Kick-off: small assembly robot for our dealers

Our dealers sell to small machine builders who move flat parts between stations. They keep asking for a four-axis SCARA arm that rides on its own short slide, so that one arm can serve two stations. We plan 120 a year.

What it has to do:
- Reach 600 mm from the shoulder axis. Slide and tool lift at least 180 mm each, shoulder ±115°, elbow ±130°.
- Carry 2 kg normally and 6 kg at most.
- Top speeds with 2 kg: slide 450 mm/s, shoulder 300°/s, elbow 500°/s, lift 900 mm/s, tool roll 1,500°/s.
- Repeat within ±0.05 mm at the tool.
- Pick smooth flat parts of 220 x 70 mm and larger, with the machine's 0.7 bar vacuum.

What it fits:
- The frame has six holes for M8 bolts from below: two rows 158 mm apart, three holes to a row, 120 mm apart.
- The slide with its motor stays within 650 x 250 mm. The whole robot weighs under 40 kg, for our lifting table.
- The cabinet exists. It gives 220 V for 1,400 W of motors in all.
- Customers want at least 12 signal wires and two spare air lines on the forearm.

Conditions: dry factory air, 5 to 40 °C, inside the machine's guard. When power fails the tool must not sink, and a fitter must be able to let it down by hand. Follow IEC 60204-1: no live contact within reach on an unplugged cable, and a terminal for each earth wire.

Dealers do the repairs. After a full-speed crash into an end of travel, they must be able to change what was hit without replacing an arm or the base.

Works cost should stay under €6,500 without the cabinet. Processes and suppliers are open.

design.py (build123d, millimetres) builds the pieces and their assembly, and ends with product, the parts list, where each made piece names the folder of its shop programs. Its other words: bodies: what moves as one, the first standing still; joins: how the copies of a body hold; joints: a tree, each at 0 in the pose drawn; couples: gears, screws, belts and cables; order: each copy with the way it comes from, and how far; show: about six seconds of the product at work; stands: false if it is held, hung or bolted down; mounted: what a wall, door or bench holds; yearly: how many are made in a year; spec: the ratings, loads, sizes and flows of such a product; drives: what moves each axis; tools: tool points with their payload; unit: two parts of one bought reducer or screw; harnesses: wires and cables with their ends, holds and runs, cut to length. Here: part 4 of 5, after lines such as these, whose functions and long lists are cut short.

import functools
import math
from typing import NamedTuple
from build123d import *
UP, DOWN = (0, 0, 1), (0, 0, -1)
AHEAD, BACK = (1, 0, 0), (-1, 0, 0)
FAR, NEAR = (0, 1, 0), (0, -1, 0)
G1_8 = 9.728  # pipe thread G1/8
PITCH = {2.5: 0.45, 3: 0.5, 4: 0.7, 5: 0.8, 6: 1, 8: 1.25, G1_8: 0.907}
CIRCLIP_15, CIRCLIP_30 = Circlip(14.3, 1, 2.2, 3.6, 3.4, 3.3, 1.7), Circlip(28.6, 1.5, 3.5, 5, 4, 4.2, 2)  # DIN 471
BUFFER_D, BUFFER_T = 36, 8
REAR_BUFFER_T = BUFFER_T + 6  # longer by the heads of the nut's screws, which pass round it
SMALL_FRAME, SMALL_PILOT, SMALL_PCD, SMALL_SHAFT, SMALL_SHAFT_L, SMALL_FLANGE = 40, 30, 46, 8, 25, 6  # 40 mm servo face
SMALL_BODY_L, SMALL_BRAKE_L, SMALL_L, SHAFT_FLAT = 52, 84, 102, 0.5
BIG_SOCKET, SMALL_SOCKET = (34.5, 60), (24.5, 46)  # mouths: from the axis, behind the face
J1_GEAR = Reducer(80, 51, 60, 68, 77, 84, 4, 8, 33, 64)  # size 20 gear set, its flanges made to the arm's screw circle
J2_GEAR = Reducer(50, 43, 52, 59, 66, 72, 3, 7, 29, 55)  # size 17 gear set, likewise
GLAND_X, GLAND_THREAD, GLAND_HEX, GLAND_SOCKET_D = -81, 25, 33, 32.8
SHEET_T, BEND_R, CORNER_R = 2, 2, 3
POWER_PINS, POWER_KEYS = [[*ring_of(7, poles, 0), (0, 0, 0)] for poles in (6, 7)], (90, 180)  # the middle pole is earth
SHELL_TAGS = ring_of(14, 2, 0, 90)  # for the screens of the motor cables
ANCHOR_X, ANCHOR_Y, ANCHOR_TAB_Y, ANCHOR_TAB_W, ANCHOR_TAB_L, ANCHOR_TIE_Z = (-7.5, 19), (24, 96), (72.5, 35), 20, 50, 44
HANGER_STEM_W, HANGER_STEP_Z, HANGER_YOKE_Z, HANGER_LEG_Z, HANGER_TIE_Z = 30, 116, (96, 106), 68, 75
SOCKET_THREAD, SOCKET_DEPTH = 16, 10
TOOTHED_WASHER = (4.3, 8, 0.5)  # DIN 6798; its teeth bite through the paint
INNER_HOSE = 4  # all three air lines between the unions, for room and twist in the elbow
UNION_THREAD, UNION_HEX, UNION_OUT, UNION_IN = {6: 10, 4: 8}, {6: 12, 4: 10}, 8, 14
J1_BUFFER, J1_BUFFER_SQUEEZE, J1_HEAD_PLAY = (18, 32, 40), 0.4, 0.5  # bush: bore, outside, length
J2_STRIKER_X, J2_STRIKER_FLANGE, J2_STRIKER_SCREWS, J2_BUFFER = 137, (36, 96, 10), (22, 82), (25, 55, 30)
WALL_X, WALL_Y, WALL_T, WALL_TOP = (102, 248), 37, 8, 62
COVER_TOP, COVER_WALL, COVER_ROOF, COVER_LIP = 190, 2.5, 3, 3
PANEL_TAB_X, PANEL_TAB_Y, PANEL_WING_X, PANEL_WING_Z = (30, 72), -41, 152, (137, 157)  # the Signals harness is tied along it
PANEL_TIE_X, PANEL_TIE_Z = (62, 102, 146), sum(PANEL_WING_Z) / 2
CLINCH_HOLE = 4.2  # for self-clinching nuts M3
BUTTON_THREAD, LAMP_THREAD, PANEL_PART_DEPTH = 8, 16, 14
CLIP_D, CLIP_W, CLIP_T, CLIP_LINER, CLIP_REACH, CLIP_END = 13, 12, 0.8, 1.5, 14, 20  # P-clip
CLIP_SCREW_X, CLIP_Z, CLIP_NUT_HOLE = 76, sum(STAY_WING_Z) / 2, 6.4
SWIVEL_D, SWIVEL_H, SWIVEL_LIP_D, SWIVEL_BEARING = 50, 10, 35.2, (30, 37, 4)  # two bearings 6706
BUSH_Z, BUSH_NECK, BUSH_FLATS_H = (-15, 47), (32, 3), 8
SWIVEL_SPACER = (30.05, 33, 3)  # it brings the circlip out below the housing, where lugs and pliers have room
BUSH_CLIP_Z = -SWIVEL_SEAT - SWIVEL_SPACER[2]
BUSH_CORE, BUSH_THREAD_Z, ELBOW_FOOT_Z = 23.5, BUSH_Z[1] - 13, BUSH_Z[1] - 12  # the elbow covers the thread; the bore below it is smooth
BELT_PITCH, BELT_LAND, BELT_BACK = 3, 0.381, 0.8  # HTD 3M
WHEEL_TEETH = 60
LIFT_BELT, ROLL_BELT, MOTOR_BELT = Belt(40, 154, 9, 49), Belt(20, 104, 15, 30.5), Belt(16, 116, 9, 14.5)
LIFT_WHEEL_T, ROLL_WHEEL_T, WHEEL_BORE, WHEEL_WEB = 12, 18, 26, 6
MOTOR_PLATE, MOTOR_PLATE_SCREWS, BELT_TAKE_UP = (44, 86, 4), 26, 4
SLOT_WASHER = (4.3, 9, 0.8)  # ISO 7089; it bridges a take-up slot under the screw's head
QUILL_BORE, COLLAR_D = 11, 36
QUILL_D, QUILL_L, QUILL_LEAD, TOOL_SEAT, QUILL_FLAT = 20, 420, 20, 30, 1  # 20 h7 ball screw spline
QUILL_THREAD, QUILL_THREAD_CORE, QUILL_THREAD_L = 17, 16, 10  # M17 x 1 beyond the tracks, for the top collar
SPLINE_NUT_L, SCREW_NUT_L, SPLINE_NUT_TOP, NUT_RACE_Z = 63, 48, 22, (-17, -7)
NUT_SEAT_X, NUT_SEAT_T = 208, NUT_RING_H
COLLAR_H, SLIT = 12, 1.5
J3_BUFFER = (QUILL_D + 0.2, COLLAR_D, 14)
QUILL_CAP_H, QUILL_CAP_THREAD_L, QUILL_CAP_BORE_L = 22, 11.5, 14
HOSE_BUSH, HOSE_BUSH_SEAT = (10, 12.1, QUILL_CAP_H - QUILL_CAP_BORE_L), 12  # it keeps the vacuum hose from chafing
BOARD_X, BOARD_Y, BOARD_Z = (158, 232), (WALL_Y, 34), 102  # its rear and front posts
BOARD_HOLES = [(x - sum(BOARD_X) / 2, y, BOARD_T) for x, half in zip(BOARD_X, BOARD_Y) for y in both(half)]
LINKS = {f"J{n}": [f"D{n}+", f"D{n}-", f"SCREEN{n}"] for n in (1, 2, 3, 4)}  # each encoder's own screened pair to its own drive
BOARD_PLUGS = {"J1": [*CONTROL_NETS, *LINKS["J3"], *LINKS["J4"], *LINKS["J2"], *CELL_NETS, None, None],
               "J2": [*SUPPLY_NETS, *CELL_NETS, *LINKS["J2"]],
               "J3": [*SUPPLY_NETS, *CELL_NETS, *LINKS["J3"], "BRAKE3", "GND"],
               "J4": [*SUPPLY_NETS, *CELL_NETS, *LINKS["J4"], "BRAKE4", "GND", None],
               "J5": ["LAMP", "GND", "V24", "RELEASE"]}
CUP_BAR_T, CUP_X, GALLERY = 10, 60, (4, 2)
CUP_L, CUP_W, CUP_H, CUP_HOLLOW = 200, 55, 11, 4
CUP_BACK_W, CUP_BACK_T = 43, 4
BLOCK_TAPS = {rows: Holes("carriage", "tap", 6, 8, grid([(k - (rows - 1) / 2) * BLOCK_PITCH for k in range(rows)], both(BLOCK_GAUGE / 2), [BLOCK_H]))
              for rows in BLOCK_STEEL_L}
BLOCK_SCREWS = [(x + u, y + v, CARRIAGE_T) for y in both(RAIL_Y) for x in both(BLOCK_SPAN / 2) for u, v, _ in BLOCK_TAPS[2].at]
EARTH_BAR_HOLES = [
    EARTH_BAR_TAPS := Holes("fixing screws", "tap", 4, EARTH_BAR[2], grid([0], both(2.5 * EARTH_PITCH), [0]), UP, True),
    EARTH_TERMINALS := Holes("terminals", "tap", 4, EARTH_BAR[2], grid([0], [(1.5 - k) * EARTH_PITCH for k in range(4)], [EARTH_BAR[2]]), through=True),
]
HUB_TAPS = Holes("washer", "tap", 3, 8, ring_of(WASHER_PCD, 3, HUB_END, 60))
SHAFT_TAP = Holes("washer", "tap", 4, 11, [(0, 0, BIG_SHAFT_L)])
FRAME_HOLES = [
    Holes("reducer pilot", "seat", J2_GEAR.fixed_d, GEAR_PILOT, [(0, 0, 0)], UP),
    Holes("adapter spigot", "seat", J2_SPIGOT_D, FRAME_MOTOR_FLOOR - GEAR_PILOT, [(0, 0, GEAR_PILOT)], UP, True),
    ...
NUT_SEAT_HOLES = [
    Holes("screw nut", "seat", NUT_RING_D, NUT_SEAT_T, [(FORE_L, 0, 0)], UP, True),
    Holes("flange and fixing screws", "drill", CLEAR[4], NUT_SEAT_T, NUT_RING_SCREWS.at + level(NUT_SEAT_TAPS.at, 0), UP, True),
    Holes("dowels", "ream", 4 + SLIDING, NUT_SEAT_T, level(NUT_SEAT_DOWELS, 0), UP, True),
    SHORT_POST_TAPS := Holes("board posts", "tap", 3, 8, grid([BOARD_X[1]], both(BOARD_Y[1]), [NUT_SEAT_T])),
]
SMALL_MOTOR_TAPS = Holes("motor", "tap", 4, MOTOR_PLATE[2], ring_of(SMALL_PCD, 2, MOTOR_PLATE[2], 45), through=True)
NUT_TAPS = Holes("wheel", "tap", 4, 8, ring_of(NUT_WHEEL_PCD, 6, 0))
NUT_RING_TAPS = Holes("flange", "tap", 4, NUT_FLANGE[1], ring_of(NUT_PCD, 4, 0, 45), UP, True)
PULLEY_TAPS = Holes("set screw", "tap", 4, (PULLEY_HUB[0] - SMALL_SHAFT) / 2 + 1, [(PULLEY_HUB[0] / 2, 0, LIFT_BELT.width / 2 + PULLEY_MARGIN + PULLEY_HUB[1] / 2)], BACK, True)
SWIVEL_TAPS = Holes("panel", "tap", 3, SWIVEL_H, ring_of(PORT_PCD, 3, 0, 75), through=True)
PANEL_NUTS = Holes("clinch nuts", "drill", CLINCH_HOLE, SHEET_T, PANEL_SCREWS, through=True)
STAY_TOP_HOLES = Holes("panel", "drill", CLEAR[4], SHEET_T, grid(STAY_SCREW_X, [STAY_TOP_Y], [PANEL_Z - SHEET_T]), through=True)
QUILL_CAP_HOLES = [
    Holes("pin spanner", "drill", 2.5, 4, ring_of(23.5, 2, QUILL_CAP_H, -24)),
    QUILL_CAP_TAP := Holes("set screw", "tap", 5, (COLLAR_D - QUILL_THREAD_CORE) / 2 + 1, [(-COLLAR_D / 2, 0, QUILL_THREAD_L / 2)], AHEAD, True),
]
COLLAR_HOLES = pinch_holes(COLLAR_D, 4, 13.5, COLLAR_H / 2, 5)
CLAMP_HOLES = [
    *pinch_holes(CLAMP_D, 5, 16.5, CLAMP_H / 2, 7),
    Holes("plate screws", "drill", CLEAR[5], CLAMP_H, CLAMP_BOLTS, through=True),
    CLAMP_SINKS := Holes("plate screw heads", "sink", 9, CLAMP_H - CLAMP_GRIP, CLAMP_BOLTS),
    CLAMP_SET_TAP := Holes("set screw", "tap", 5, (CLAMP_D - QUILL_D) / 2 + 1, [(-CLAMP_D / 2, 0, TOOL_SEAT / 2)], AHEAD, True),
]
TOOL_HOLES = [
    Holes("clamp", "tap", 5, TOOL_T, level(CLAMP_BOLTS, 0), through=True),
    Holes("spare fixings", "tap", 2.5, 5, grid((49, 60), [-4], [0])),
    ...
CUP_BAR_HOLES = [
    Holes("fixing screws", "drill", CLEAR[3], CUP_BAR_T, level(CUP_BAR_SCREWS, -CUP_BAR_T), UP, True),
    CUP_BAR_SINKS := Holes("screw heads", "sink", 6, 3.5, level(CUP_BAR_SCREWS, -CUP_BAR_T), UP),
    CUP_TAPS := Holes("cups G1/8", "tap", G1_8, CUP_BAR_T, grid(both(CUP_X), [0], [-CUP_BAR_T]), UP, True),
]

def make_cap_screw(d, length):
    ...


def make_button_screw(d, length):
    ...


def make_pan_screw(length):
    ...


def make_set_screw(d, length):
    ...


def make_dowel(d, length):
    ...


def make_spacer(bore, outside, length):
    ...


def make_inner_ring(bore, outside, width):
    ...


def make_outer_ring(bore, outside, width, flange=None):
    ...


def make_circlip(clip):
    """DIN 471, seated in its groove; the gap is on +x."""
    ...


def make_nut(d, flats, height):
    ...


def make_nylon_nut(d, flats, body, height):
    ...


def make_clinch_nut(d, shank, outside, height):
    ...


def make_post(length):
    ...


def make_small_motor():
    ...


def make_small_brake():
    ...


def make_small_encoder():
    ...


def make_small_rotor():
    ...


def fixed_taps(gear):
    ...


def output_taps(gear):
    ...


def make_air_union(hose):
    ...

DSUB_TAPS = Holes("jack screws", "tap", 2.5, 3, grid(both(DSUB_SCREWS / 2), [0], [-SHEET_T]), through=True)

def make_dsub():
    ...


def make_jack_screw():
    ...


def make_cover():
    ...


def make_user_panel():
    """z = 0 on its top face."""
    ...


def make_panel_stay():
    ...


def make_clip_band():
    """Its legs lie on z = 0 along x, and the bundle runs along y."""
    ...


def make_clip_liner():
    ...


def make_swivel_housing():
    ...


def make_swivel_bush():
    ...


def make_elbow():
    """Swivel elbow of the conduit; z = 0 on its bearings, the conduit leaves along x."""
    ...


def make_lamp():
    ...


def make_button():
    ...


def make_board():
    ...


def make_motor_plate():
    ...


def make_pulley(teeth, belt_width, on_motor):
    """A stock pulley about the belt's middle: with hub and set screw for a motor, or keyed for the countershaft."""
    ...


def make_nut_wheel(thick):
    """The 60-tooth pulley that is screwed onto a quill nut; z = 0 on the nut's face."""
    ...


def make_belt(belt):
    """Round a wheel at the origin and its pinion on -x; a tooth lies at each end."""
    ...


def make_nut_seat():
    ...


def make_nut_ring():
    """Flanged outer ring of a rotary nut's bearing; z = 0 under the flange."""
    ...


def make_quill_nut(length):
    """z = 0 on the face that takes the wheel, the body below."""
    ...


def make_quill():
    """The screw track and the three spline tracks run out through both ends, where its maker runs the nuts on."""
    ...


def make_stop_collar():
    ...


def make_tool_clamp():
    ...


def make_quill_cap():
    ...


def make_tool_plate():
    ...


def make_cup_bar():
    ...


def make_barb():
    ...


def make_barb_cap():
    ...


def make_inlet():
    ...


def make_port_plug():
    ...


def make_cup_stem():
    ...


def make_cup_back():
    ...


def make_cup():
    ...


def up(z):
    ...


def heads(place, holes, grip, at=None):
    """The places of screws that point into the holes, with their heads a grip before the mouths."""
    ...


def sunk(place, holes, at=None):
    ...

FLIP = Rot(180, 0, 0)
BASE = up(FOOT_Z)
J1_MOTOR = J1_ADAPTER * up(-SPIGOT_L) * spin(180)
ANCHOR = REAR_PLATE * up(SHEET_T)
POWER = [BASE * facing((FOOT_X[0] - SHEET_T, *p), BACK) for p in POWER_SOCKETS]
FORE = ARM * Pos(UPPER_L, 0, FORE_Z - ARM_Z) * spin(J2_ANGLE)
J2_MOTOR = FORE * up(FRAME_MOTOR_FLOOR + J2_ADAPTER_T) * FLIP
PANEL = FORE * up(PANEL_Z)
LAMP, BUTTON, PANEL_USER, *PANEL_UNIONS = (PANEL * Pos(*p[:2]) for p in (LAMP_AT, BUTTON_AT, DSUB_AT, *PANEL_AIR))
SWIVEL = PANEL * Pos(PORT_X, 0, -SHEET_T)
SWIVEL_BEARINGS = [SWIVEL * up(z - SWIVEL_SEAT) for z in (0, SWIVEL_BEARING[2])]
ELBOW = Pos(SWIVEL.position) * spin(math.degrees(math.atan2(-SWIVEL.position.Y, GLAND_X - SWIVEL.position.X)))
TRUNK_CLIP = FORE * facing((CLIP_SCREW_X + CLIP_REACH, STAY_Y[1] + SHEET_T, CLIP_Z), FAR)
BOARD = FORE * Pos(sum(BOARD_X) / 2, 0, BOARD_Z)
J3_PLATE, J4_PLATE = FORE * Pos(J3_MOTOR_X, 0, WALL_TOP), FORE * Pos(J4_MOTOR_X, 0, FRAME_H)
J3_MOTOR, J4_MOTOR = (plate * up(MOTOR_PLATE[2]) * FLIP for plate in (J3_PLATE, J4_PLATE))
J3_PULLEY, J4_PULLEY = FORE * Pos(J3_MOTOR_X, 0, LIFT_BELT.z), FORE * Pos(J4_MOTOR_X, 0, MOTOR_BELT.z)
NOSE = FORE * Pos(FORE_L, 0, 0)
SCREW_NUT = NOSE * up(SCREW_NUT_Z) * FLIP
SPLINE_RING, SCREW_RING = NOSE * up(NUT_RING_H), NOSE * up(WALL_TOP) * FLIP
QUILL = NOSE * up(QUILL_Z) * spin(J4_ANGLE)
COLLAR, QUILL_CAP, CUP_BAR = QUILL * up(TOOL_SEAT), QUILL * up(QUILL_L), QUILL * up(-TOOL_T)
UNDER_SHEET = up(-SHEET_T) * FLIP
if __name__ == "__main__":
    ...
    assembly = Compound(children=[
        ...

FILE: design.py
        J4_PULLEY * make_pulley(MOTOR_BELT.pinion, MOTOR_BELT.width, True),  # J4 motor pulley-1
        *[place * make_set_screw(4, 6) for place in heads(J4_PULLEY, PULLEY_TAPS, -SHAFT_FLAT)],  # J4 set screw
        *[place * make_spacer(*SLOT_WASHER) for place in heads(FORE, J4_PLATE_TAPS, MOTOR_PLATE[2])],  # J4 plate washer
        *[place * make_cap_screw(4, 12) for place in heads(FORE, J4_PLATE_TAPS, MOTOR_PLATE[2] + SLOT_WASHER[2])],  # J4 plate screw
        J3_PLATE * make_motor_plate(),  # Motor plate-2
        J3_MOTOR * make_small_motor(),  # J3 motor-1
        J3_MOTOR * make_small_brake(),  # J3 brake-1
        J3_MOTOR * make_small_encoder(),  # J3 encoder-1
        J3_MOTOR * make_small_rotor(),  # J3 rotor-1
        *[place * make_cap_screw(4, 10) for place in heads(J3_PLATE, SMALL_MOTOR_TAPS, SMALL_FLANGE)],  # J3 motor screw
        J3_PULLEY * make_pulley(LIFT_BELT.pinion, LIFT_BELT.width, True),  # J3 motor pulley-1
        *[place * make_set_screw(4, 6) for place in heads(J3_PULLEY, PULLEY_TAPS, -SHAFT_FLAT)],  # J3 set screw
        *[place * make_spacer(*SLOT_WASHER) for place in heads(FORE, J3_PLATE_TAPS, MOTOR_PLATE[2])],  # J3 plate washer
        *[place * make_cap_screw(4, 12) for place in heads(FORE, J3_PLATE_TAPS, MOTOR_PLATE[2] + SLOT_WASHER[2])],  # J3 plate screw
        NOSE * up(LIFT_BELT.z) * make_belt(LIFT_BELT),  # J3 belt-1
        *[place * make_dowel(4, 16) for place in heads(FORE, NUT_SEAT_PINS, -7.5)],  # Nut seat dowel
        FORE * up(WALL_TOP) * make_nut_seat(),  # Nut seat-1
        *[place * make_cap_screw(4, 25) for place in heads(FORE, NUT_SEAT_TAPS, NUT_SEAT_T)],  # Nut seat screw
        SCREW_RING * make_nut_ring(),  # Screw nut bearing-1
        SCREW_NUT * make_quill_nut(SCREW_NUT_L),  # Screw nut-1
        *[place * make_cap_screw(4, 20) for place in heads(SCREW_RING, NUT_RING_TAPS, NUT_SEAT_T)],  # Screw nut screw
        SCREW_NUT * make_nut_wheel(LIFT_WHEEL_T),  # J3 nut pulley-1
        *[place * make_cap_screw(4, 12) for place in heads(SCREW_NUT, NUT_TAPS, WHEEL_WEB)],  # J3 pulley screw
        QUILL * make_quill(),  # Quill-1
        COLLAR * make_stop_collar(),  # Stop collar-1
        *[place * make_cap_screw(4, 12) for place in sunk(COLLAR, COLLAR_HOLES[0])],  # Collar screw
        QUILL_CAP * make_quill_cap(),  # Top collar-1
        QUILL_CAP * up(QUILL_CAP_BORE_L) * make_spacer(*HOSE_BUSH),  # Hose bush-1

        *[place * make_set_screw(5, 8) for place in heads(QUILL_CAP, QUILL_CAP_TAP, 8 - (COLLAR_D - QUILL_THREAD) / 2)],  # Top collar set screw
        *[place * make_spacer(*J3_BUFFER) for place in (COLLAR * up(COLLAR_H), QUILL_CAP * FLIP)],  # J3 buffer
        *[place * make_post(BOARD_Z - WALL_TOP) for place in heads(FORE, LONG_POST_TAPS, 0)],  # Long standoff
        *[place * make_post(BOARD_Z - WALL_TOP - NUT_SEAT_T) for place in heads(FORE * up(WALL_TOP), SHORT_POST_TAPS, 0)],  # Short standoff
        BOARD * make_board(),  # Battery board-1
        *[BOARD * Pos(p) * make_pan_screw(6) for p in BOARD_HOLES],  # Board screw
        FORE * make_panel_stay(),  # Panel stay-1
        TRUNK_CLIP * Pos(CLIP_REACH, 0) * UNDER_SHEET * make_clinch_nut(5, CLIP_NUT_HOLE, 8.7, 2),  # Harness clip nut-1
        TRUNK_CLIP * make_clip_band(),  # Harness clip-1
        TRUNK_CLIP * make_clip_liner(),  # Harness clip liner-1
        TRUNK_CLIP * Pos(CLIP_REACH, 0, 2 * CLIP_T) * make_button_screw(5, 6),  # Harness clip screw-1
        *[place * make_cap_screw(4, 10) for place in heads(FORE, STAY_TAPS, SHEET_T)],  # Stay foot screw
        *[place * make_spacer(*TOOTHED_WASHER) for place in heads(FORE, FRAME_EARTH_TAPS, 0)],  # Forearm earth lock washer
        *[place * make_button_screw(4, 8) for place in heads(FORE, FRAME_EARTH_TAPS, TOOTHED_WASHER[2])],  # Forearm earth screw
        PANEL * make_user_panel(),  # User panel-1
        *[place * FLIP * make_clinch_nut(3, CLINCH_HOLE, 6.3, 1.5) for place in sunk(PANEL, PANEL_NUTS)],  # Panel clinch nut
        *[place * make_cap_screw(4, 10) for place in heads(FORE, STAY_TOP_HOLES, SHEET_T)],  # Stay top screw
        *[place * FLIP * make_nylon_nut(4, 7, 3.2, 5) for place in sunk(FORE, STAY_TOP_HOLES)],  # Stay top nut
        *[place * make_button_screw(3, 6) for place in heads(FORE, PANEL_LEG_TAPS, SHEET_T)],  # Panel leg screw
        SWIVEL * make_swivel_housing(),  # Swivel housing-1
        *[place * make_button_screw(3, 10) for place in heads(SWIVEL, SWIVEL_TAPS, SHEET_T)],  # Swivel screw
        *[place * make_outer_ring(*SWIVEL_BEARING) for place in SWIVEL_BEARINGS],  # Swivel bearing outer ring
        *[place * make_inner_ring(*SWIVEL_BEARING) for place in SWIVEL_BEARINGS],  # Swivel bearing inner ring
        SWIVEL * make_swivel_bush(),  # Swivel bush-1
        ELBOW * make_elbow(),  # Conduit elbow-1
        SWIVEL * up(BUSH_CLIP_Z) * make_spacer(*SWIVEL_SPACER),  # Swivel spacer-1
        SWIVEL * up(BUSH_CLIP_Z) * FLIP * make_circlip(CIRCLIP_30),  # Swivel circlip-1
        LAMP * make_lamp(),  # Status lamp-1
        LAMP * UNDER_SHEET * make_nut(LAMP_THREAD, 19, 3),  # Lamp nut-1
        BUTTON * make_button(),  # Brake release button-1
        BUTTON * UNDER_SHEET * make_nut(BUTTON_THREAD, 11, 3),  # Button nut-1
        PANEL_USER * make_dsub(),  # Panel D-sub-1
        *[place * make_jack_screw() for place in heads(PANEL_USER, DSUB_TAPS, SHEET_T)],  # Panel jack screw
        *[place * make_air_union(6) for place in PANEL_UNIONS[:2]],  # Panel air union
        *[place * UNDER_SHEET * make_nut(UNION_THREAD[6], 13, 3) for place in PANEL_UNIONS[:2]],  # Panel union nut
        PANEL_UNIONS[2] * make_air_union(4),  # Panel small air union-1
        PANEL_UNIONS[2] * UNDER_SHEET * make_nut(UNION_THREAD[4], 11, 3),  # Panel small union nut-1
        FORE * make_cover(),  # Forearm cover-1
        *[place * make_pan_screw(10) for place in heads(FORE, COVER_TAPS, COVER_LIP)],  # Cover rim screw
        *[place * make_pan_screw(8) for place in heads(PANEL, PANEL_NUTS, COVER_ROOF)],  # Cover top screw
        QUILL * make_tool_clamp(),  # Tool clamp-1
        *[place * make_cap_screw(5, 20) for place in sunk(QUILL, CLAMP_HOLES[0])],  # Tool clamp screw
        *[place * make_set_screw(5, 16) for place in heads(QUILL, CLAMP_SET_TAP, 0)],  # Tool set screw
        QUILL * make_tool_plate(),  # Tool plate-1
        *[place * make_cap_screw(5, 20) for place in sunk(QUILL, CLAMP_SINKS)],  # Tool plate screw
        *[place * make_barb() for place in heads(QUILL, BARB_TAP, 0)],  # Vacuum barb
        *[place * make_barb_cap() for place in heads(QUILL, BARB_TAP, 0)],  # Barb cap
        *[place * make_inlet() for place in heads(QUILL, INLET_TAP, 0)],  # Vacuum inlet
        *[place * make_port_plug() for place in heads(QUILL, PLUG_TAP, 0)],  # Port plug
        CUP_BAR * make_cup_bar(),  # Cup bar-1
        *[place * make_cap_screw(3, 12) for place in sunk(CUP_BAR, CUP_BAR_SINKS)],  # Cup bar screw
        CUP_BAR * up(-CUP_BAR_T) * FLIP * make_cup_back(),  # Cup back-1
        *[place * make_cup_stem() for place in heads(CUP_BAR, CUP_TAPS, CUP_BACK_T)],  # Cup stem
        CUP_BAR * up(-CUP_BAR_T) * FLIP * make_cup(),  # Vacuum cup-1
    ])


# ================================================================ parts list
def made(folder, material="aluminium 6061-T6", finish="#eeeeea anodised aluminium"):
    return {"folder": folder, "material": material, "finish": finish}


def bought(name, finish="bright steel", material="steel", grams=None, threads=None):
    return {"bought": name, "finish": finish, "material": material, **({"grams": grams} if grams else {}), **({"threads": threads} if threads else {})}


def standard(name, finish="zinc steel"):
    return {"bought": name, "finish": finish}


def tapped(*patterns):
    return [{"male": False, "d": h.d, "pitch": PITCH[h.d], "from": list(p), "to": list(Vector(p) + Vector(h.way) * h.depth)} for h in patterns for p in h.at]


def thread(d, pitch, z0, z1, male=True):
    return [{"male": male, "d": d, "pitch": pitch, "from": [0, 0, z0], "to": [0, 0, z1]}]


def panel_nut(d, pitch, height=3):
    return bought(f"lock nut M{d} x {pitch}", "nickel", "brass", threads=thread(d, pitch, 0, height, False))


def air_union(hose):
    return bought(f"push-in bulkhead union, {hose} mm to {INNER_HOSE} mm hose, 10 bar", "white plastic", "brass", threads=thread(UNION_THREAD[hose], 1, -UNION_IN, 0))


def standoff(length):
    return bought(f"hexagon standoff M3 x {length}, male and female", "nickel", "brass", threads=thread(3, 0.5, -6, 0) + thread(3, 0.5, length - 7, length, False))


def screw_buffer(thick):
    return bought(f"polyurethane ball screw buffer {BUFFER_D} x 22 x {thick}", "#3573c4 plastic", "TPU")


def buffer_ring(sizes, shore):
    bore, outside, length = sizes
    return bought(f"polyurethane buffer {outside} x {bore:.0f} x {length}, {shore} Shore A, cut from tube", "#d8d8d0 plastic", "TPU")


def round_socket(name):
    return bought(f"circular panel connector M16, male, shrouded pins, {name}", "nickel", "zinc", 22, thread(SOCKET_THREAD, 1, -SOCKET_DEPTH, 0))


def pulley(teeth, belt, bore, threads=None):
    return bought(f"timing pulley HTD 3M, {teeth} teeth, {belt.width} mm belt, bore {bore}", "aluminium", "aluminium 6061", threads=threads)


def timing_belt(belt):
    return {**bought(f"timing belt round-tooth 3 mm, {belt.width} wide, endless, {belt.teeth * BELT_PITCH} long, {belt.teeth} teeth", "black rubber", "rubber"), "flexible": True}


WHITE, BLACK, GREY = "#f4f4f0 paint", "blackened steel", "#b9b9b0 paint"
CASTING, SHEET, TURNED = "aluminium A356", "steel DC01", "free-cutting steel 11SMnPb30"
GUIDE = "profile rail guide 25, rails 450 long, carriages 52 wide (three 82 long, one 128), 26.5 kN, tapped to order"
SLIDE_SCREW = "ball screw and nut 20 x 10, thread 344 long, 11 kN"
SLIDE_SERVO = "AC servo motor 60 mm, 220 V 400 W, 1.27 N m, absolute encoder, angled connectors"
BIG_SERVO = "AC servo motor 60 mm, 220 V 400 W, 1.27 N m, absolute encoder, keyed shaft with oil seal"
SMALL_SERVO = "AC servo motor 40 mm, 220 V 100 W, 0.32 N m, absolute encoder, 24 V brake"
J1_UNIT = "strain wave reducer, high-torque hat unit 20, 80 to 1, with crossed roller bearing, flanges to order"
J2_UNIT = "strain wave reducer, high-torque hat unit 17, 50 to 1, with crossed roller bearing, flanges to order"
QUILL_UNIT = "ball screw spline 20 x 20, hollow, 430 long, with two rotary nuts, end and flanges to order"
ANGULAR, FLANGED = "angular contact ball bearing 7002, 15 x 32 x 9", "flanged ball bearing F6900, 10 x 22 x 6"
P_CLIP = f"cushioned steel clip DIN 3016-1, bundle {CLIP_D}, band {CLIP_W} x {CLIP_T}, hole for M5"
THIN = "thin ball bearing 6706, 30 x 37 x 4"
SWIVEL_GLAND = "swivel conduit gland M25 x 1.5 for 27 mm conduit"
CUP = f"oval vacuum suction cup {CUP_L} x {CUP_W}, flat, nitrile on an aluminium back, 390 N at 0.6 bar"
DSUB = bought("D-sub socket, 15 pins, shell E, solder cups", "nickel", "steel", 6, tapped(DSUB_TAPS))
LOCK_WASHER = bought("serrated lock washer DIN 6798 A 4.3", "zinc steel", "spring steel")
JACK_SCREW = bought("D-sub jack screw M2.5", "nickel", "brass", threads=thread(2.5, 0.45, -5, 0))

# body: {piece: (copies, what it is)}
PARTS = {
    "bed": {
        "Bed": (1, made("bed")),
        "Seat dowel": (4, standard("ISO2338 5x20")),
        "Support dowel": (4, standard("ISO2338 6x16")),
        "Bracket dowel": (2, standard("ISO2338 4x12")),
        "Bed earth lock washer": (1, LOCK_WASHER),
        "Bed earth screw": (1, standard("ISO7380 M4x8")),
        "Rail seat": (2, made("rail_seat")),
        "Rail": (2, bought(GUIDE, "#e4e5e4 steel", "bearing steel", 1445)),
        "Rail screw": (14, standard("ISO4762 M6x40", BLACK)),
        "Rail end screw": (2, standard("ISO4762 M6x25", BLACK)),
        "Screw support": (2, made("screw_support", "steel C45", BLACK)),
        "Support screw": (4, standard("ISO4762 M6x40")),
        "Slide buffer": (1, screw_buffer(BUFFER_T)),
        "Rear slide buffer": (1, screw_buffer(REAR_BUFFER_T)),
        "Fixed bearing outer ring": (2, bought(ANGULAR, material="bearing steel", grams=21)),
        "Bearing cap": (1, made("bearing_cap", "mild steel S235", BLACK)),
        "Bearing cap screw": (4, standard("ISO4762 M4x10")),
        "Far bearing outer ring": (1, standard("BEARING 6002", "bright steel")),
        "Motor bracket": (1, made("motor_bracket")),
        "Bracket screw": (2, standard("ISO4762 M5x30")),
        "Slide motor": (1, bought(SLIDE_SERVO, GREY, grams=640)),
        "Slide encoder": (1, bought(SLIDE_SERVO, GREY, "aluminium", 60)),
        "Slide power connector": (1, bought(SLIDE_SERVO, GREY, "PA6")),
        "Slide connector nut": (1, bought(SLIDE_SERVO, "black plastic", "PA6")),
        "Slide encoder connector": (1, bought(SLIDE_SERVO, GREY, "PA6")),
        "Slide motor screw": (4, standard("ISO4762 M5x16")),
        "Sensor rail": (1, made("sensor_rail")),
        "Sensor rail screw": (3, standard("ISO7380 M3x8")),
        "Slot sensor": (2, bought("slot photo sensor 24 V, NPN, with lead", "#d8d8d0 plastic", "PC")),
        "Sensor screw": (4, standard("ISO7380 M3x5")),
    },
    "ball screw": {
        "Ball screw": (1, bought(SLIDE_SCREW, material="bearing steel", grams=870, threads=thread(15, 1, -33, -21))),
        "Fixed bearing inner ring": (2, bought(ANGULAR, material="bearing steel", grams=10)),
        "Screw spacer": (1, made("screw_spacer", TURNED, BLACK)),
        "Screw lock nut": (1, bought("self-locking bearing nut M15 x 1", BLACK, threads=thread(15, 1, 0, 8, False))),
        "Far bearing inner ring": (1, standard("BEARING 6002", "bright steel")),
        "Screw circlip": (1, bought("external circlip DIN 471 15 x 1", BLACK, "spring steel")),
        "Coupling": (1, bought("double-disc clamp coupling 42 x 46.5, bores 14 and 12, 10 N m", "#a9d8c8 paint", "aluminium", 130)),
        "Slide rotor": (1, bought(SLIDE_SERVO, grams=330)),
    },
    "carriage": {
        "Guide block": (3, bought(GUIDE, "#e4e5e4 steel", "bearing steel", 550, tapped(BLOCK_TAPS[2]))),
        "Long guide block": (1, bought(GUIDE, "#e4e5e4 steel", "bearing steel", 950, tapped(BLOCK_TAPS[3]))),
        "Ball nut": (1, bought(SLIDE_SCREW, "grey steel", "bearing steel", 340)),
        "Nut housing": (1, made("nut_housing")),
        "Housing dowel": (2, standard("ISO2338 5x16")),
        "Ball nut screw": (6, standard("ISO4762 M6x20")),
        "Carriage": (1, made("carriage")),
        "Block screw": (len(BLOCK_SCREWS), standard("ISO4762 M6x20")),
        "Housing screw": (4, standard("ISO4762 M6x25")),
        "Sensor flag": (1, made("sensor_flag", SHEET, "zinc steel")),
        "Flag screw": (2, standard("ISO7380 M3x6")),
        "Foot dowel": (2, standard("ISO2338 5x20")),
        "Base": (1, made("base", CASTING, WHITE)),
        "Foot bolt": (4, standard("ISO4762 M6x30")),
        "J1 adapter dowel": (2, standard("ISO2338 4x16")),
        "J1 motor O-ring": (1, standard("ORING 50x1", "black rubber")),
        "J1 adapter": (1, made("j1_adapter")),
        "J1 adapter screw": (8, standard("ISO4762 M3x16", BLACK)),
        "J1 motor": (1, bought(BIG_SERVO, "black paint", grams=780)),
        "J1 encoder": (1, bought(BIG_SERVO, "#a02820 plastic", "PA6", 70)),
        "J1 motor screw": (4, standard("ISO4762 M4x12")),
        "J1 circular spline": (1, bought(J1_UNIT, "grey steel")),
        "J1 crossed roller inner ring": (1, bought(J1_UNIT, material="bearing steel", threads=tapped(fixed_taps(J1_GEAR)))),
        "J1 input O-ring": (1, standard("ORING 53x1", "black rubber")),
        "J1 spline screw": (12, standard("ISO4762 M3x20")),
        "Gland plate": (1, made("gland_plate", SHEET, WHITE)),
        "Gland plate screw": (4, standard("ISO4762 M2.5x8", BLACK)),
        "Conduit gland": (1, bought(SWIVEL_GLAND, "#e6e4da plastic", "PA6", threads=thread(GLAND_THREAD, 1.5, -10, 0))),
        "Gland nut": (1, panel_nut(GLAND_THREAD, 1.5, 5)),
        "J1 stop post": (2, made("j1_stop_post", "alloy steel 42CrMo4", "zinc steel")),
        "J1 stop screw": (2, standard("ISO4762 M5x45")),
        "Harness bracket": (1, made("harness_bracket", SHEET, "zinc steel")),
        "Harness bracket screw": (2, standard("ISO7380 M4x10")),
        "Base clip nut": (1, standard("CLINCH M5")),
        "Base clip": (1, bought(P_CLIP, "zinc steel")),
        "Base clip liner": (1, bought(P_CLIP, "black rubber", "rubber")),
        "Base clip screw": (1, standard("ISO7380 M5x6")),
        "Connector plate": (1, made("connector_plate", SHEET, WHITE)),
        "Connector plate screw": (4, standard("ISO7380 M4x10")),
        "Connector plate lock washer": (4, LOCK_WASHER),
        "Earth bar": (1, bought("brass earth bar 10 x 6, four terminals M4", "nickel", "brass", threads=tapped(*EARTH_BAR_HOLES))),
        "Earth bar lock washer": (2, LOCK_WASHER),
        "Earth bar screw": (2, standard("ISO7380 M4x8")),
        "Earth lock washer": (4, LOCK_WASHER),
        "Earth screw": (4, standard("ISO7380 M4x6")),
        "Power socket": (1, round_socket("6 poles and earth, 630 V 16 A, key A")),
        "Quill power socket": (1, round_socket("7 poles and earth, 630 V 10 A, key B")),
        "Signal socket": (1, round_socket("19 poles, 60 V 3 A")),
        "Tie bracket": (1, made("tie_bracket", SHEET, "zinc steel")),
        "Socket nut": (3, panel_nut(SOCKET_THREAD, 1)),
        "Base D-sub": (1, DSUB),
        "Base jack screw": (2, JACK_SCREW),
        "Base air union": (2, air_union(6)),
        "Base union nut": (2, panel_nut(UNION_THREAD[6], 1)),
        "Base small air union": (1, air_union(4)),
        "Base small union nut": (1, panel_nut(UNION_THREAD[4], 1)),
    },
    "gland socket": {"Gland socket": (1, bought(SWIVEL_GLAND, "#e6e4da plastic", "PA6"))},
    "J1 input": {
        "J1 rotor": (1, bought(BIG_SERVO, grams=330, threads=tapped(SHAFT_TAP))),
        "J1 key": (1, bought("parallel key DIN 6885 A 5 x 5 x 16")),
        "J1 wave generator": (1, bought(J1_UNIT, threads=tapped(HUB_TAPS))),
        "J1 retaining washer": (1, made("retaining_washer", TURNED, BLACK)),
        "J1 shaft screw": (1, standard("ISO4762 M4x12")),
        "J1 hub screw": (3, standard("ISO4762 M3x10")),
    },
    "upper arm": {
        "Upper arm": (1, made("upper_arm", CASTING, WHITE)),
        "J1 crossed roller outer ring": (1, bought(J1_UNIT, material="bearing steel", threads=tapped(output_taps(J1_GEAR)))),
        "J1 flexspline": (1, bought(J1_UNIT)),
        "J1 output O-ring": (1, standard("ORING 68x1", "black rubber")),
        "Shoulder screw": (12, standard("ISO4762 M4x35")),
        "J1 striker": (1, made("j1_striker", "alloy steel 42CrMo4", BLACK)),
        "J1 buffer": (1, buffer_ring(J1_BUFFER, 95)),
        "J2 crossed roller outer ring": (1, bought(J2_UNIT, material="bearing steel", threads=tapped(output_taps(J2_GEAR)))),
        "J2 flexspline": (1, bought(J2_UNIT)),
        "J2 output O-ring": (1, standard("ORING 59x1", "black rubber")),
        "Elbow screw": (12, standard("ISO4762 M3x25")),
    },
    "J2 input": {
        "J2 rotor": (1, bought(BIG_SERVO, grams=330, threads=tapped(SHAFT_TAP))),
        "J2 key": (1, bought("parallel key DIN 6885 A 5 x 5 x 16")),
        "J2 wave generator": (1, bought(J2_UNIT, threads=tapped(HUB_TAPS))),
        "J2 retaining washer": (1, made("retaining_washer", TURNED, BLACK)),
        "J2 shaft screw": (1, standard("ISO4762 M4x12")),
        "J2 hub screw": (3, standard("ISO4762 M3x10")),
    },
    "forearm": {
        "Forearm frame": (1, made("forearm_frame", CASTING, WHITE)),
        "J2 striker": (1, made("j2_striker")),
        "J2 buffer": (1, buffer_ring(J2_BUFFER, 90)),
        "J2 striker screw": (4, standard("ISO4762 M5x16")),
        "J2 circular spline": (1, bought(J2_UNIT, "grey steel")),
        "J2 crossed roller inner ring": (1, bought(J2_UNIT, material="bearing steel", threads=tapped(fixed_taps(J2_GEAR)))),
        "J2 input O-ring": (1, standard("ORING 45x1", "black rubber")),
        "J2 spline screw": (12, standard("ISO4762 M3x16")),
        "J2 adapter": (1, made("j2_adapter")),
        "J2 motor": (1, bought(BIG_SERVO, "black paint", grams=780)),
        "J2 encoder": (1, bought(BIG_SERVO, "#a02820 plastic", "PA6", 70)),
        "J2 motor screw": (4, standard("ISO4762 M4x20")),
        "Spline nut bearing": (1, bought(QUILL_UNIT, material="bearing steel", threads=tapped(NUT_RING_TAPS))),
        "Spline nut screw": (4, standard("ISO4762 M4x20")),
        "Countershaft bearing outer ring": (2, bought(FLANGED, material="bearing steel")),
        "Countershaft holder": (1, made("countershaft_holder")),
        "Holder washer": (4, standard("ISO7089 M4")),
        "Holder screw": (4, standard("ISO4762 M4x16")),
        "J4 output belt": (1, timing_belt(ROLL_BELT)),
        "J4 motor belt": (1, timing_belt(MOTOR_BELT)),
        "J3 belt": (1, timing_belt(LIFT_BELT)),
        "Motor plate": (2, made("motor_plate", "mild steel S235", "zinc steel")),
        **{f"{axis} {name}": entry for axis in ("J3", "J4") for name, entry in {
            "motor": (1, bought(SMALL_SERVO, "black paint", grams=270)),
            "brake": (1, bought(SMALL_SERVO, "grey steel", grams=190)),
            "encoder": (1, bought(SMALL_SERVO, "#a02820 plastic", "PA6", 30)),
            "motor screw": (2, standard("ISO4762 M4x10")),
            "plate washer": (4, standard("ISO7089 M4")),
            "plate screw": (4, standard("ISO4762 M4x12"))}.items()},
        "Nut seat dowel": (2, standard("ISO2338 4x16")),
        "Nut seat": (1, made("nut_seat")),
        "Nut seat screw": (4, standard("ISO4762 M4x25")),
        "Screw nut bearing": (1, bought(QUILL_UNIT, material="bearing steel", threads=tapped(NUT_RING_TAPS))),
        "Screw nut screw": (4, standard("ISO4762 M4x20")),
        "Long standoff": (2, standoff(BOARD_Z - WALL_TOP)),
        "Short standoff": (2, standoff(BOARD_Z - WALL_TOP - NUT_SEAT_T)),
        "Battery board": (1, made("battery_board", "FR4", "green plastic")),
        "Board screw": (4, standard("ISO7045 M3x6")),
        "Panel stay": (1, made("panel_stay", SHEET, "zinc steel")),
        "Harness clip nut": (1, standard("CLINCH M5")),
        "Harness clip": (1, bought(P_CLIP, "zinc steel")),
        "Harness clip liner": (1, bought(P_CLIP, "black rubber", "rubber")),
        "Harness clip screw": (1, standard("ISO7380 M5x6")),
        "Stay foot screw": (2, standard("ISO4762 M4x10")),
        "User panel": (1, made("user_panel", SHEET, WHITE)),
        "Panel clinch nut": (5, standard("CLINCH M3")),
        "Stay top screw": (2, standard("ISO4762 M4x10", BLACK)),
        "Stay top nut": (2, standard("ISO10511 M4")),
        "Forearm earth lock washer": (4, LOCK_WASHER),
        "Forearm earth screw": (4, standard("ISO7380 M4x8")),
        "Panel leg screw": (2, standard("ISO7380 M3x6")),
        "Swivel housing": (1, made("swivel_housing")),
        "Swivel screw": (3, standard("ISO7380 M3x10")),
        "Swivel bearing outer ring": (2, bought(THIN, material="bearing steel")),
        "Status lamp": (1, bought("LED dome lamp 16 mm, 24 V 0.4 W", "#e6e4da plastic", "PC", threads=thread(LAMP_THREAD, 1, -PANEL_PART_DEPTH, 0))),
        "Lamp nut": (1, panel_nut(LAMP_THREAD, 1)),
        "Brake release button": (1, bought("momentary push button 8 mm, 24 V 1 A", "white plastic", "PA6", threads=thread(BUTTON_THREAD, 1, -PANEL_PART_DEPTH, 0))),
        "Button nut": (1, panel_nut(BUTTON_THREAD, 1)),
        "Panel D-sub": (1, DSUB),
        "Panel jack screw": (2, JACK_SCREW),
        "Panel air union": (2, air_union(6)),
        "Panel union nut": (2, panel_nut(UNION_THREAD[6], 1)),
        "Panel small air union": (1, air_union(4)),
        "Panel small union nut": (1, panel_nut(UNION_THREAD[4], 1)),
        "Forearm cover": (1, made("forearm_cover", "ABS V0", "#f4f4f0 plastic")),
        "Cover rim screw": (4, standard("ISO7045 M3x10")),
        "Cover top screw": (5, standard("ISO7045 M3x8")),
    },
    "conduit elbow": {
        "Swivel bearing inner ring": (2, bought(THIN, material="bearing steel")),
        "Swivel bush": (1, made("swivel_bush")),
        "Swivel spacer": (1, made("swivel_spacer")),
        "Conduit elbow": (1, bought("elbow M25 x 1.5 for 27 mm conduit", "#e6e4da plastic", "PA6", threads=thread(GLAND_THREAD, 1.5, ELBOW_FOOT_Z, BUSH_Z[1]))),
        "Swivel circlip": (1, bought("external circlip DIN 471 30 x 1.5", BLACK, "spring steel")),
    },
    **{f"{axis} rotor": {
        f"{axis} rotor": (1, bought(SMALL_SERVO, grams=120)),
        f"{axis} motor pulley": (1, pulley(belt.pinion, belt, SMALL_SHAFT, tapped(PULLEY_TAPS))),
        f"{axis} set screw": (1, standard("ISO4026 M4x6", BLACK))} for axis, belt in (("J3", LIFT_BELT), ("J4", MOTOR_BELT))},
    "countershaft": {
        "Countershaft": (1, made("countershaft", "alloy steel 42CrMo4", BLACK)),
        "Countershaft key": (1, bought("parallel key DIN 6885 A 3 x 3 x 25")),
        "Countershaft large pulley": (1, pulley(WHEEL_TEETH, MOTOR_BELT, "10, keyway")),
        "Countershaft small pulley": (1, pulley(ROLL_BELT.pinion, ROLL_BELT, "10, keyway")),
        "Pulley spacer": (1, made("pulley_spacer", TURNED, BLACK)),
        "Bearing spacer": (1, made("bearing_spacer", TURNED, BLACK)),
        "Countershaft bearing inner ring": (2, bought(FLANGED, material="bearing steel")),
        "Countershaft nut": (1, standard("ISO7040 M8")),
    },
    "screw nut": {
        "Screw nut": (1, bought(QUILL_UNIT, material="bearing steel", grams=390, threads=tapped(NUT_TAPS))),
        "J3 nut pulley": (1, made("j3_nut_pulley")),
        "J3 pulley screw": (6, standard("ISO4762 M4x12")),
    },
    "spline nut": {
        "Spline nut": (1, bought(QUILL_UNIT, material="bearing steel", grams=480, threads=tapped(NUT_TAPS))),
        "J4 nut pulley": (1, made("j4_nut_pulley")),
        "J4 pulley screw": (6, standard("ISO4762 M4x12")),
    },
    "quill": {
        "Quill": (1, bought(QUILL_UNIT, material="bearing steel", threads=thread(QUILL_THREAD, 1, QUILL_L, QUILL_L + QUILL_THREAD_L))),
        "Stop collar": (1, made("stop_collar", TURNED, "nickel")),
        "Collar screw": (1, standard("ISO4762 M4x12")),
        "Top collar": (1, made("top_collar", TURNED, "nickel")),
        "Hose bush": (1, bought("plastic sleeve bush 10 x 12 x 8", "grey plastic", "PA6")),
        "Top collar set screw": (1, bought("brass-tipped set screw M5 x 8", BLACK, threads=thread(5, PITCH[5], -7.5, 0))),
        "J3 buffer": (2, buffer_ring(J3_BUFFER, 80)),
        "Tool clamp": (1, made("tool_clamp")),
        "Tool clamp screw": (1, standard("ISO4762 M5x20")),
        "Tool set screw": (1, standard("ISO4026 M5x16", BLACK)),
        "Tool plate": (1, made("tool_plate")),
        "Tool plate screw": (3, standard("ISO4762 M5x20")),
        "Vacuum barb": (1, bought("hose barb M4 for 6 x 4 hose", "nickel", "brass", threads=thread(4, 0.7, -4, 0))),
        "Barb cap": (1, bought("blanking cap for a 4 mm barb", "#d8d8d0 rubber", "silicone")),
        "Vacuum inlet": (1, bought("round-bodied push-in fitting M5 with seal, 4 mm tube, 8 across", "nickel", "brass", threads=thread(5, 0.8, -4, 0))),
        "Port plug": (1, bought("sealing screw plug M4", "nickel", "brass", threads=thread(4, 0.7, -4, 0))),
        "Cup bar": (1, made("cup_bar")),
        "Cup bar screw": (8, standard("ISO4762 M3x12")),
        "Cup stem": (2, bought("hollow screw G1/8 x 11", "nickel", "brass", threads=thread(G1_8, PITCH[G1_8], -CUP_BACK_T - 7, 0))),
        "Cup back": (1, bought(CUP, "aluminium", "aluminium")),
        "Vacuum cup": (1, bought(CUP, "black rubber", "rubber NBR")),
    },
}
COUNT = {name: count for pieces in PARTS.values() for name, (count, _) in pieces.items()}


# ================================================================ order of assembly
def copies(*names):
    """All copies of each piece; a name with its number stands for itself."""
    return [copy for name in names for copy in ([f"{name}-{k + 1}" for k in range(COUNT[name])] if name in COUNT else [name])]


def spot(place, *point):
    return [round(v, 3) for v in (place * Pos(*point) if point else place).position]


def along(place, way):
    return [round(v, 6) for v in (place * Pos(*way)).position - place.position]


def put(way, travel, *names):
    """One step for each name; a tuple is a unit that goes in as one."""
    return [{"put": copies(*name) if isinstance(name, tuple) else copies(name), "from": list(way), "travel": travel} for name in names]


def aside(name, first, *steps):
    return {"group": name, "steps": [{"put": copies(*first) if isinstance(first, tuple) else copies(first)}, *sum(steps, [])]}


def rings(bearing, number=1):
    return f"{bearing} outer ring-{number}", f"{bearing} inner ring-{number}"


def reducer(axis):
    return tuple(f"{axis} {part}" for part in ("circular spline", "crossed roller inner ring", "crossed roller outer ring", "flexspline", "wave generator"))


def keyed_motor(axis, place):
    return aside(f"{axis} keyed motor", (f"{axis} motor", f"{axis} encoder", f"{axis} rotor"), put(along(place, AHEAD), 20, f"{axis} key"))


def belt_motor(axis, plate):
    return aside(f"{axis} drive", tuple(f"{axis} {part}" for part in ("motor", "brake", "encoder", "rotor")), put(DOWN, 40, plate),
                 put(UP, 120, f"{axis} motor screw"), put(DOWN, 40, f"{axis} motor pulley"), put(along(FORE, AHEAD), 30, f"{axis} set screw"))


def into_belt(drive, ahead=5):
    """Its pulleys are lowered into the slack loop ahead of their place, and drawn back."""
    return {"put": [drive], "path": [along(FORE, (ahead, 0, 0)), [0, 0, 120]]}


# Socket screws are class 12.9. All screws but those of the cover are set with medium threadlocker, and air fittings with sealant.
ORDER = [
    {"put": ["Bed-1"]},
    *put(UP, 70, "Seat dowel", "Support dowel", "Bracket dowel", "Rail seat", "Rail", "Rail screw", "Rail end screw", "Bed earth lock washer", "Bed earth screw"),
    *put(AHEAD, 480, ("Guide block-1", "Guide block-3"), ("Guide block-2", "Long guide block")),
    aside("nut housing", "Nut housing", put(UP, 20, "Housing dowel")),
    aside("screw drive", ("Ball screw", "Ball nut"), put(AHEAD, 340, "@nut housing"), put(BACK, 40, "Ball nut screw"),
          put(BACK, 80, "Rear slide buffer", "Screw support-1", rings("Fixed bearing"), rings("Fixed bearing", 2), "Bearing cap", "Bearing cap screw", "Screw spacer", "Screw lock nut", "Coupling"),
          put(AHEAD, 50, "Slide buffer", "Screw support-2", rings("Far bearing"), "Screw circlip")),
    *put(UP, 80, "@screw drive", "Support screw", "Motor bracket", "Bracket screw"),
    *put(BACK, 110, ("Slide motor", "Slide encoder", "Slide rotor", "Slide power connector", "Slide connector nut", "Slide encoder connector"), "Slide motor screw"),
    *put(NEAR, 30, "Sensor rail", "Sensor rail screw", "Slot sensor", "Sensor screw"),
    # The nut's screws are left snug until the carriage, tight on its blocks, has been run to the motor end and has centred the nut there.
    *put(UP, 60, "Carriage", "Housing screw", "Block screw", "Foot dowel"),
    *put(UP, 80, "Sensor flag"), *put(NEAR, 20, "Flag screw"),
    *put(UP, 200, "Base", "Foot bolt", "J1 adapter dowel"),
    keyed_motor("J1", J1_MOTOR),
    aside("J1 drive", reducer("J1"), put(DOWN, 110, "J1 input O-ring", "J1 adapter", "J1 spline screw", "J1 motor O-ring", "@J1 keyed motor", "J1 motor screw"),
          put(UP, 50, "J1 retaining washer", "J1 hub screw", "J1 shaft screw", "J1 output O-ring")),
    *put(UP, 130, "@J1 drive", "J1 adapter screw"),
    aside("gland plate", "Gland plate", put(UP, 30, ("Conduit gland", "Gland socket")), put(DOWN, 30, "Gland nut")),
    *put(UP, 60, "@gland plate", "Gland plate screw", "J1 stop post", "J1 stop screw"),
    aside("harness bracket", "Harness bracket", put(AHEAD, 20, "Base clip nut")),
    *put(BACK, 80, "@harness bracket", "Harness bracket screw"),
    aside("J1 striker", "J1 striker", put(DOWN, 60, "J1 buffer")),
    aside("upper arm", "Upper arm", put(DOWN, 60, "@J1 striker")),
    *put(UP, 70, "@upper arm", "Shoulder screw"),
    keyed_motor("J2", J2_MOTOR),
    aside("J2 drive", "Forearm frame", put(DOWN, 50, "J2 input O-ring", reducer("J2")),
          put(UP, 120, "J2 spline screw", "J2 adapter", "@J2 keyed motor", "J2 motor screw"),
          put(DOWN, 50, "J2 retaining washer", "J2 hub screw", "J2 shaft screw", "J2 output O-ring", "J2 striker", "J2 striker screw", "J2 buffer")),
    *put(UP, 50, "@J2 drive"),
    *put(DOWN, 80, "Elbow screw"),
    # Each nut takes its pulley while a transfer sleeve keeps its balls in, and is run from the sleeve onto the quill. The collars then keep it on.
    aside("spline nut", ("Spline nut", "Spline nut bearing"), put(UP, 30, "J4 nut pulley", "J4 pulley screw")),
    aside("screw nut", ("Screw nut", "Screw nut bearing"), put(DOWN, 30, "J3 nut pulley", "J3 pulley screw")),
    aside("quill", "Quill", put(DOWN, 180, "@spline nut"), put(UP, 290, "@screw nut"),
          put(DOWN, 70, "J3 buffer-1", "Stop collar"), put(along(QUILL, FAR), 40, "Collar screw"),
          put(UP, 40, "J3 buffer-2", "Top collar", "Hose bush"), put(along(QUILL, BACK), 20, "Top collar set screw")),
    *put(UP, 200, "@quill"), *put(DOWN, 40, "Spline nut screw"),
    # These two belts are looped over the quill's top and the screw nut's flange, onto the nuts' pulleys.
    *[{"put": [belt], "in_place": "threaded"} for belt in copies("J4 output belt", "J3 belt")],
    # The countershaft is built up and tightened on the bench, on a hexagon key, and goes in hanging from its holder.
    # The lower bearing is pressed in last, between flat rams that bear on both rings, until it meets the spacer.
    aside("holder", "Countershaft holder", put(UP, 20, rings("Countershaft bearing", 2)), put(DOWN, 30, "Bearing spacer", rings("Countershaft bearing"))),
    aside("countershaft", "Countershaft", put(along(FORE, AHEAD), 20, "Countershaft key"),
          put(UP, 90, "Countershaft large pulley", "Countershaft small pulley", "Pulley spacer", "@holder", "Countershaft nut"), put(DOWN, 30, "J4 motor belt")),
    into_belt("@countershaft", 29),
    # Each plate is pulled back by its eyes while its screws are tightened: first the holder with 220 N, then each motor with 70 N.
    *put(UP, 60, "Holder washer", "Holder screw", "Nut seat dowel"),
    *put(UP, 280, "Nut seat"), *put(UP, 50, "Nut seat screw", "Screw nut screw"),
    belt_motor("J4", "Motor plate-1"), into_belt("@J4 drive"),
    *put(UP, 130, "J4 plate washer", "J4 plate screw"),
    belt_motor("J3", "Motor plate-2"), into_belt("@J3 drive"),
    *put(UP, 130, "J3 plate washer", "J3 plate screw"),
    *put(UP, 120, "Long standoff", "Short standoff", "Battery board", "Board screw"),
    aside("panel stay", "Panel stay", put(along(FORE, NEAR), 20, "Harness clip nut"),
          put(along(FORE, FAR), 20, ("Harness clip", "Harness clip liner"), "Harness clip screw")),
    *put(UP, 180, "@panel stay", "Stay foot screw", "Forearm earth lock washer", "Forearm earth screw"),
    aside("swivel", "Swivel housing", put(UP, 20, rings("Swivel bearing"), rings("Swivel bearing", 2), "Swivel bush"), put(DOWN, 20, "Swivel spacer", "Swivel circlip")),
    aside("user panel", "User panel", put(DOWN, 60, "Panel clinch nut", "@swivel", "Panel D-sub"),
          put(UP, 30, "Swivel screw", "Panel jack screw", "Status lamp", "Brake release button", "Panel air union", "Panel small air union"),
          put(DOWN, 30, "Lamp nut", "Button nut", "Panel union nut", "Panel small union nut")),
    *put(UP, 190, "@user panel", "Stay top screw"), {"put": copies("Stay top nut"), "path": [[0, 0, -55], along(FORE, (0, -80, 0))]},
    *put(along(FORE, BACK), 20, "Panel leg screw"),

    aside("connector plate", "Connector plate", put(AHEAD, 30, "Base D-sub", "Earth bar"),
          put(BACK, 30, "Earth bar lock washer", "Earth bar screw", "Base jack screw", "Power socket", "Quill power socket", "Signal socket", "Base air union", "Base small air union"),
          put(AHEAD, 30, "Earth lock washer", "Earth screw", "Tie bracket", "Socket nut", "Base union nut", "Base small union nut")),
    # The Main harness is finished on the bench with the user panel; its base end, with crimped contacts only, stands out of the swivel.
    # Cover, elbow and conduit go over that end, and the bush is turned onto the elbow by its flats. Then the end is fed down
    # through the gland and clipped; its contacts click into their three housings, which are tied to the bracket.
    *put(UP, 320, "Forearm cover"),
    *put(UP, 180, "Cover rim screw", "Cover top screw", "Conduit elbow"),
    *put(BACK, 60, ("Base clip", "Base clip liner"), "Base clip screw", "@connector plate", "Connector plate lock washer", "Connector plate screw"),
    aside("tool", "Tool plate", put(UP, 50, "Vacuum inlet", "Tool clamp", "Tool plate screw"), put(DOWN, 30, "Cup bar", "Cup bar screw", ("Cup back", "Vacuum cup"), "Cup stem"),
          put(along(QUILL, FAR), 20, "Vacuum barb", "Barb cap"), put(along(QUILL, NEAR), 20, "Port plug")),
    *put(DOWN, 50, "@tool"), *put(along(QUILL, BACK), 30, "Tool set screw"), *put(along(QUILL, FAR), 50, "Tool clamp screw"),
]


# ================================================================ wiring
# The cabinet is left out. It holds five 220 V servo drives, a 24 V 3 A supply whose 0 V the drives' encoder inputs share, and the
# two-channel stop circuit. A stop is of category 1: the drives brake to rest, then their torque is cut and both brakes drop.
# Each drive guards its motor against overload, and brakes it by shorting the windings if it trips or the mains fail.
# A 1.6 A fuse at the 24 V supply guards the AWG26 wires of the rail, the brake and lamp outputs and their common return.
#   Slide motor      220 V, 2.8 A (8.4 A peak), its own drive; the cabinet's cables go to its two connectors
#   Slot sensors     24 V, 20 mA, limit inputs of the slide's drive, by their own leads
#   J1, J2 motors    220 V, 2.8 A (8.4 A peak), a drive each; power socket, Base and Main harnesses
#   J3, J4 motors    220 V, 1.1 A (3.3 A peak), a drive each; quill power socket, Base and Main harnesses
#   Motor cables     one screened, twisted cable to each motor; its screen runs from the socket's shell to the motor's frame,
#                    on a pole of its own in every plug
#   Encoder data     four RS-485 links, each a screened twisted pair from one drive to one encoder and terminated in those two;
#                    each screen has a pole of its own in every plug, and is earthed at its drive
#   J1 encoder       5 V, 0.1 A from its drive; signal socket, Base harness
#   24 V rail        0.6 A from the cabinet, or from the battery box plugged in its place; signal socket, Base and Main harnesses,
#                    fused again on the battery board
#   J2-J4 encoders   5 V, 0.3 A from the board's converter; Signals harness
#   J3, J4 brakes    24 V, 0.25 A each, from the drives' outputs BK3 and BK4 or the release button; Signals harness
#   Status lamp      24 V, 17 mA, from the controller's output LAMP; Signals harness
#   Turn counts      3.6 V from the board's lithium cell, to all four arm encoders
#   Earth            one wire to a lug and one lug to a screw: both power sockets, J1 and the link on the base's earth bar;
#                    the link, J2, J3 and J4 on the forearm frame; the machine's earth wire, left out here, on the bed
#   Vacuum           pump and valve in the cabinet; one line through base, conduit, panel and quill to the cup; the other two are spare
# The cabinet's cables and hoses are left out with it. They run in the machine's cable chain, beside the far rail and below the
# carriage's top. They are clamped at its moving end, on the carriage's far edge, and lie along the carriage's rear ledge to angled plugs.
def end(copy, by, place, at, out, row=None, **words):
    return {"on": f"{copy}-1" if copy in COUNT else copy, "by": by, "at": spot(place, *at), "out": along(place, out), **({"row": along(place, row)} if row else {}), **words}


def solder_cups(copy, place, depth, pins, **words):
    return end(copy, "solder", place, (0, 0, -depth), DOWN, pins={str(k + 1): spot(place, *p[:2], -depth) for k, p in enumerate(pins)}, **words)


def power_cups(copy, number):
    return solder_cups(copy, POWER[number], SOCKET_DEPTH, POWER_PINS[number] + SHELL_TAGS)


def big_plug(axis, place, socket, size, **words):
    return end(f"{axis} motor", f"Micro-Fit {size}", place, (BIG_SOCKET[0], sum(socket) / 2, -BIG_SOCKET[1]), DOWN, FAR, **words)


def small_plug(axis, place, side, size):
    return end(f"{axis} motor", f"Micro-Fit {size}", place, (0, side * SMALL_SOCKET[0], -SMALL_SOCKET[1]), DOWN, AHEAD, keyed="a marker sleeve names the axis")


def earth_lugs(screw, place, taps, out):
    return {f"earth {k + 1}": end(copy, "ring M4", place, at, out, UP) for k, (copy, at) in enumerate(zip(copies(screw), taps.at))}


def base_pairs(other, out, **words):
    """One side of the three plug pairs under the harness bracket."""
    return {name: {"by": plug, "body": "carriage", "at": spot(BASE, *at), "out": list(out), "row": list(AHEAD), "mates": f"{other}.{name}", **words}
            for name, (plug, at) in BASE_PAIRS.items()}


def through(place, at, way, **words):
    return {**words, "at": spot(place, *at), "along": along(place, way)}


def anchor_tie(tab, off):
    """On a tab of the connector plate's tie bracket; off: from the tab's middle to the bundle's."""
    return through(ANCHOR, (ANCHOR_X[0] + off, ANCHOR_TAB_Y[tab], ANCHOR_TIE_Z), UP, tie="Tie bracket-1")


def plug_tie(pair):
    return through(BASE, (*BASE_PAIRS[pair][1][:2], HANGER_TIE_Z), DOWN, tie="Harness bracket-1", after="Conduit elbow-1")


def wing_tie(number, across):
    return through(FORE, (PANEL_TIE_X[number], PANEL_TAB_Y + across / 2, PANEL_TIE_Z), AHEAD, tie="User panel-1")


def led(place, *points):
    return [spot(place, *p) for p in points]


def hose_ends(side, places, **words):
    unions = copies(f"{side} air union", f"{side} small air union")
    return {f"{side.lower()} air {k + 1}": end(union, "fitting", place, (0, 0, -UNION_IN), DOWN, **words) for k, (union, place) in enumerate(zip(unions, places))}


MOTOR_AMPS = {"J1": 2.8, "J2": 2.8, "J3": 1.1, "J4": 1.1}
MOTOR_CABLES = {"J1": (0.34, 3.5), "J2": (0.34, 3.5), "J3": (0.14, 2.9), "J4": (0.14, 2.9)}  # mm2 a core, across
PHASES = {"U": "red", "V": "white", "W": "black"}
SIGNAL_COLOURS = {"+24V": "red", "+5V": "red", "GND": "black", "D+": "blue", "D-": "violet", "VBAT": "orange", "BK3": "yellow", "BK4": "brown",
                  "BRAKE3": "yellow", "BRAKE4": "brown", "LAMP": "grey", "V24": "red", "RELEASE": "white"}
SIGNAL_AMPS = {"+24V": 0.6, "GND": 0.6, "+5V": 0.1, "V24": 0.5, "RELEASE": 0.5, **dict.fromkeys(("BK3", "BK4", "BRAKE3", "BRAKE4"), 0.25)}
USER_COLOURS = "white brown green yellow grey pink blue red black violet grey-pink red-blue white-green brown-green white-yellow".split()  # DIN 47100
BASE_PAIRS = {"power pair": ("Mini-Fit 2x7", (-47.5, 21, 44)), "signal pair": ("Micro-Fit 2x8", (-47.3, -19, 44)), "user pair": ("DF11 2x8", (-47, -32, 44))}
TRUNK_NETS = BOARD_PLUGS["J1"]  # the signal pair has the same order


def signals(nets, start, first, finish, last, prefix=""):
    """Single wires from one row of poles to another; first and last are the rows' lowest numbers."""
    return [[prefix + net, f"{start}.{first + k}", f"{finish}.{last + k}", f"AWG26 {SIGNAL_COLOURS[net]} PTFE flex 600 V", SIGNAL_AMPS.get(net, 0.02)]
            for k, net in enumerate(nets) if net in SIGNAL_COLOURS]


def motor_cable(axis, start, first, finish, last, tag=None):
    """The screen takes the pole after the phases, or a tag of the socket's shell."""
    section, d = MOTOR_CABLES[axis]
    cores = [[f"{axis} {phase}", str(first + k), str(last + k), colour, MOTOR_AMPS[axis]] for k, (phase, colour) in enumerate(PHASES.items())]
    return {"kind": f"3x{section} screened twisted PTFE robot cable 600 V", "d": d, "from": start, "to": finish,
            "cores": [*cores, [f"{axis} SCREEN", str(tag or first + len(cores)), str(last + len(cores)), "drain", 0.05]]}


def earths(*poles):
    return [["PE", pole, f"earth {k + 1}.1", "AWG20 green-yellow PTFE flex 600 V"] for k, pole in enumerate(poles)]


def user_wires(start, finish):
    return [[f"USER{k}", f"{start}.{k}", f"{finish}.{k}", f"AWG28 {colour} PTFE flex 600 V", 0.5] for k, colour in enumerate(USER_COLOURS, 1)]


def link(axis, start, first, finish, last):
    return {"kind": "2x0.08 screened twisted robot cable", "d": 2.8, "from": start, "to": finish,
            "cores": [[net, str(first + k), str(last + k), colour, 0.05] for k, (net, colour) in enumerate(zip(LINKS[axis], ("blue", "violet", "drain")))]}


def trunk_pole(net):
    return TRUNK_NETS.index(net) + 1
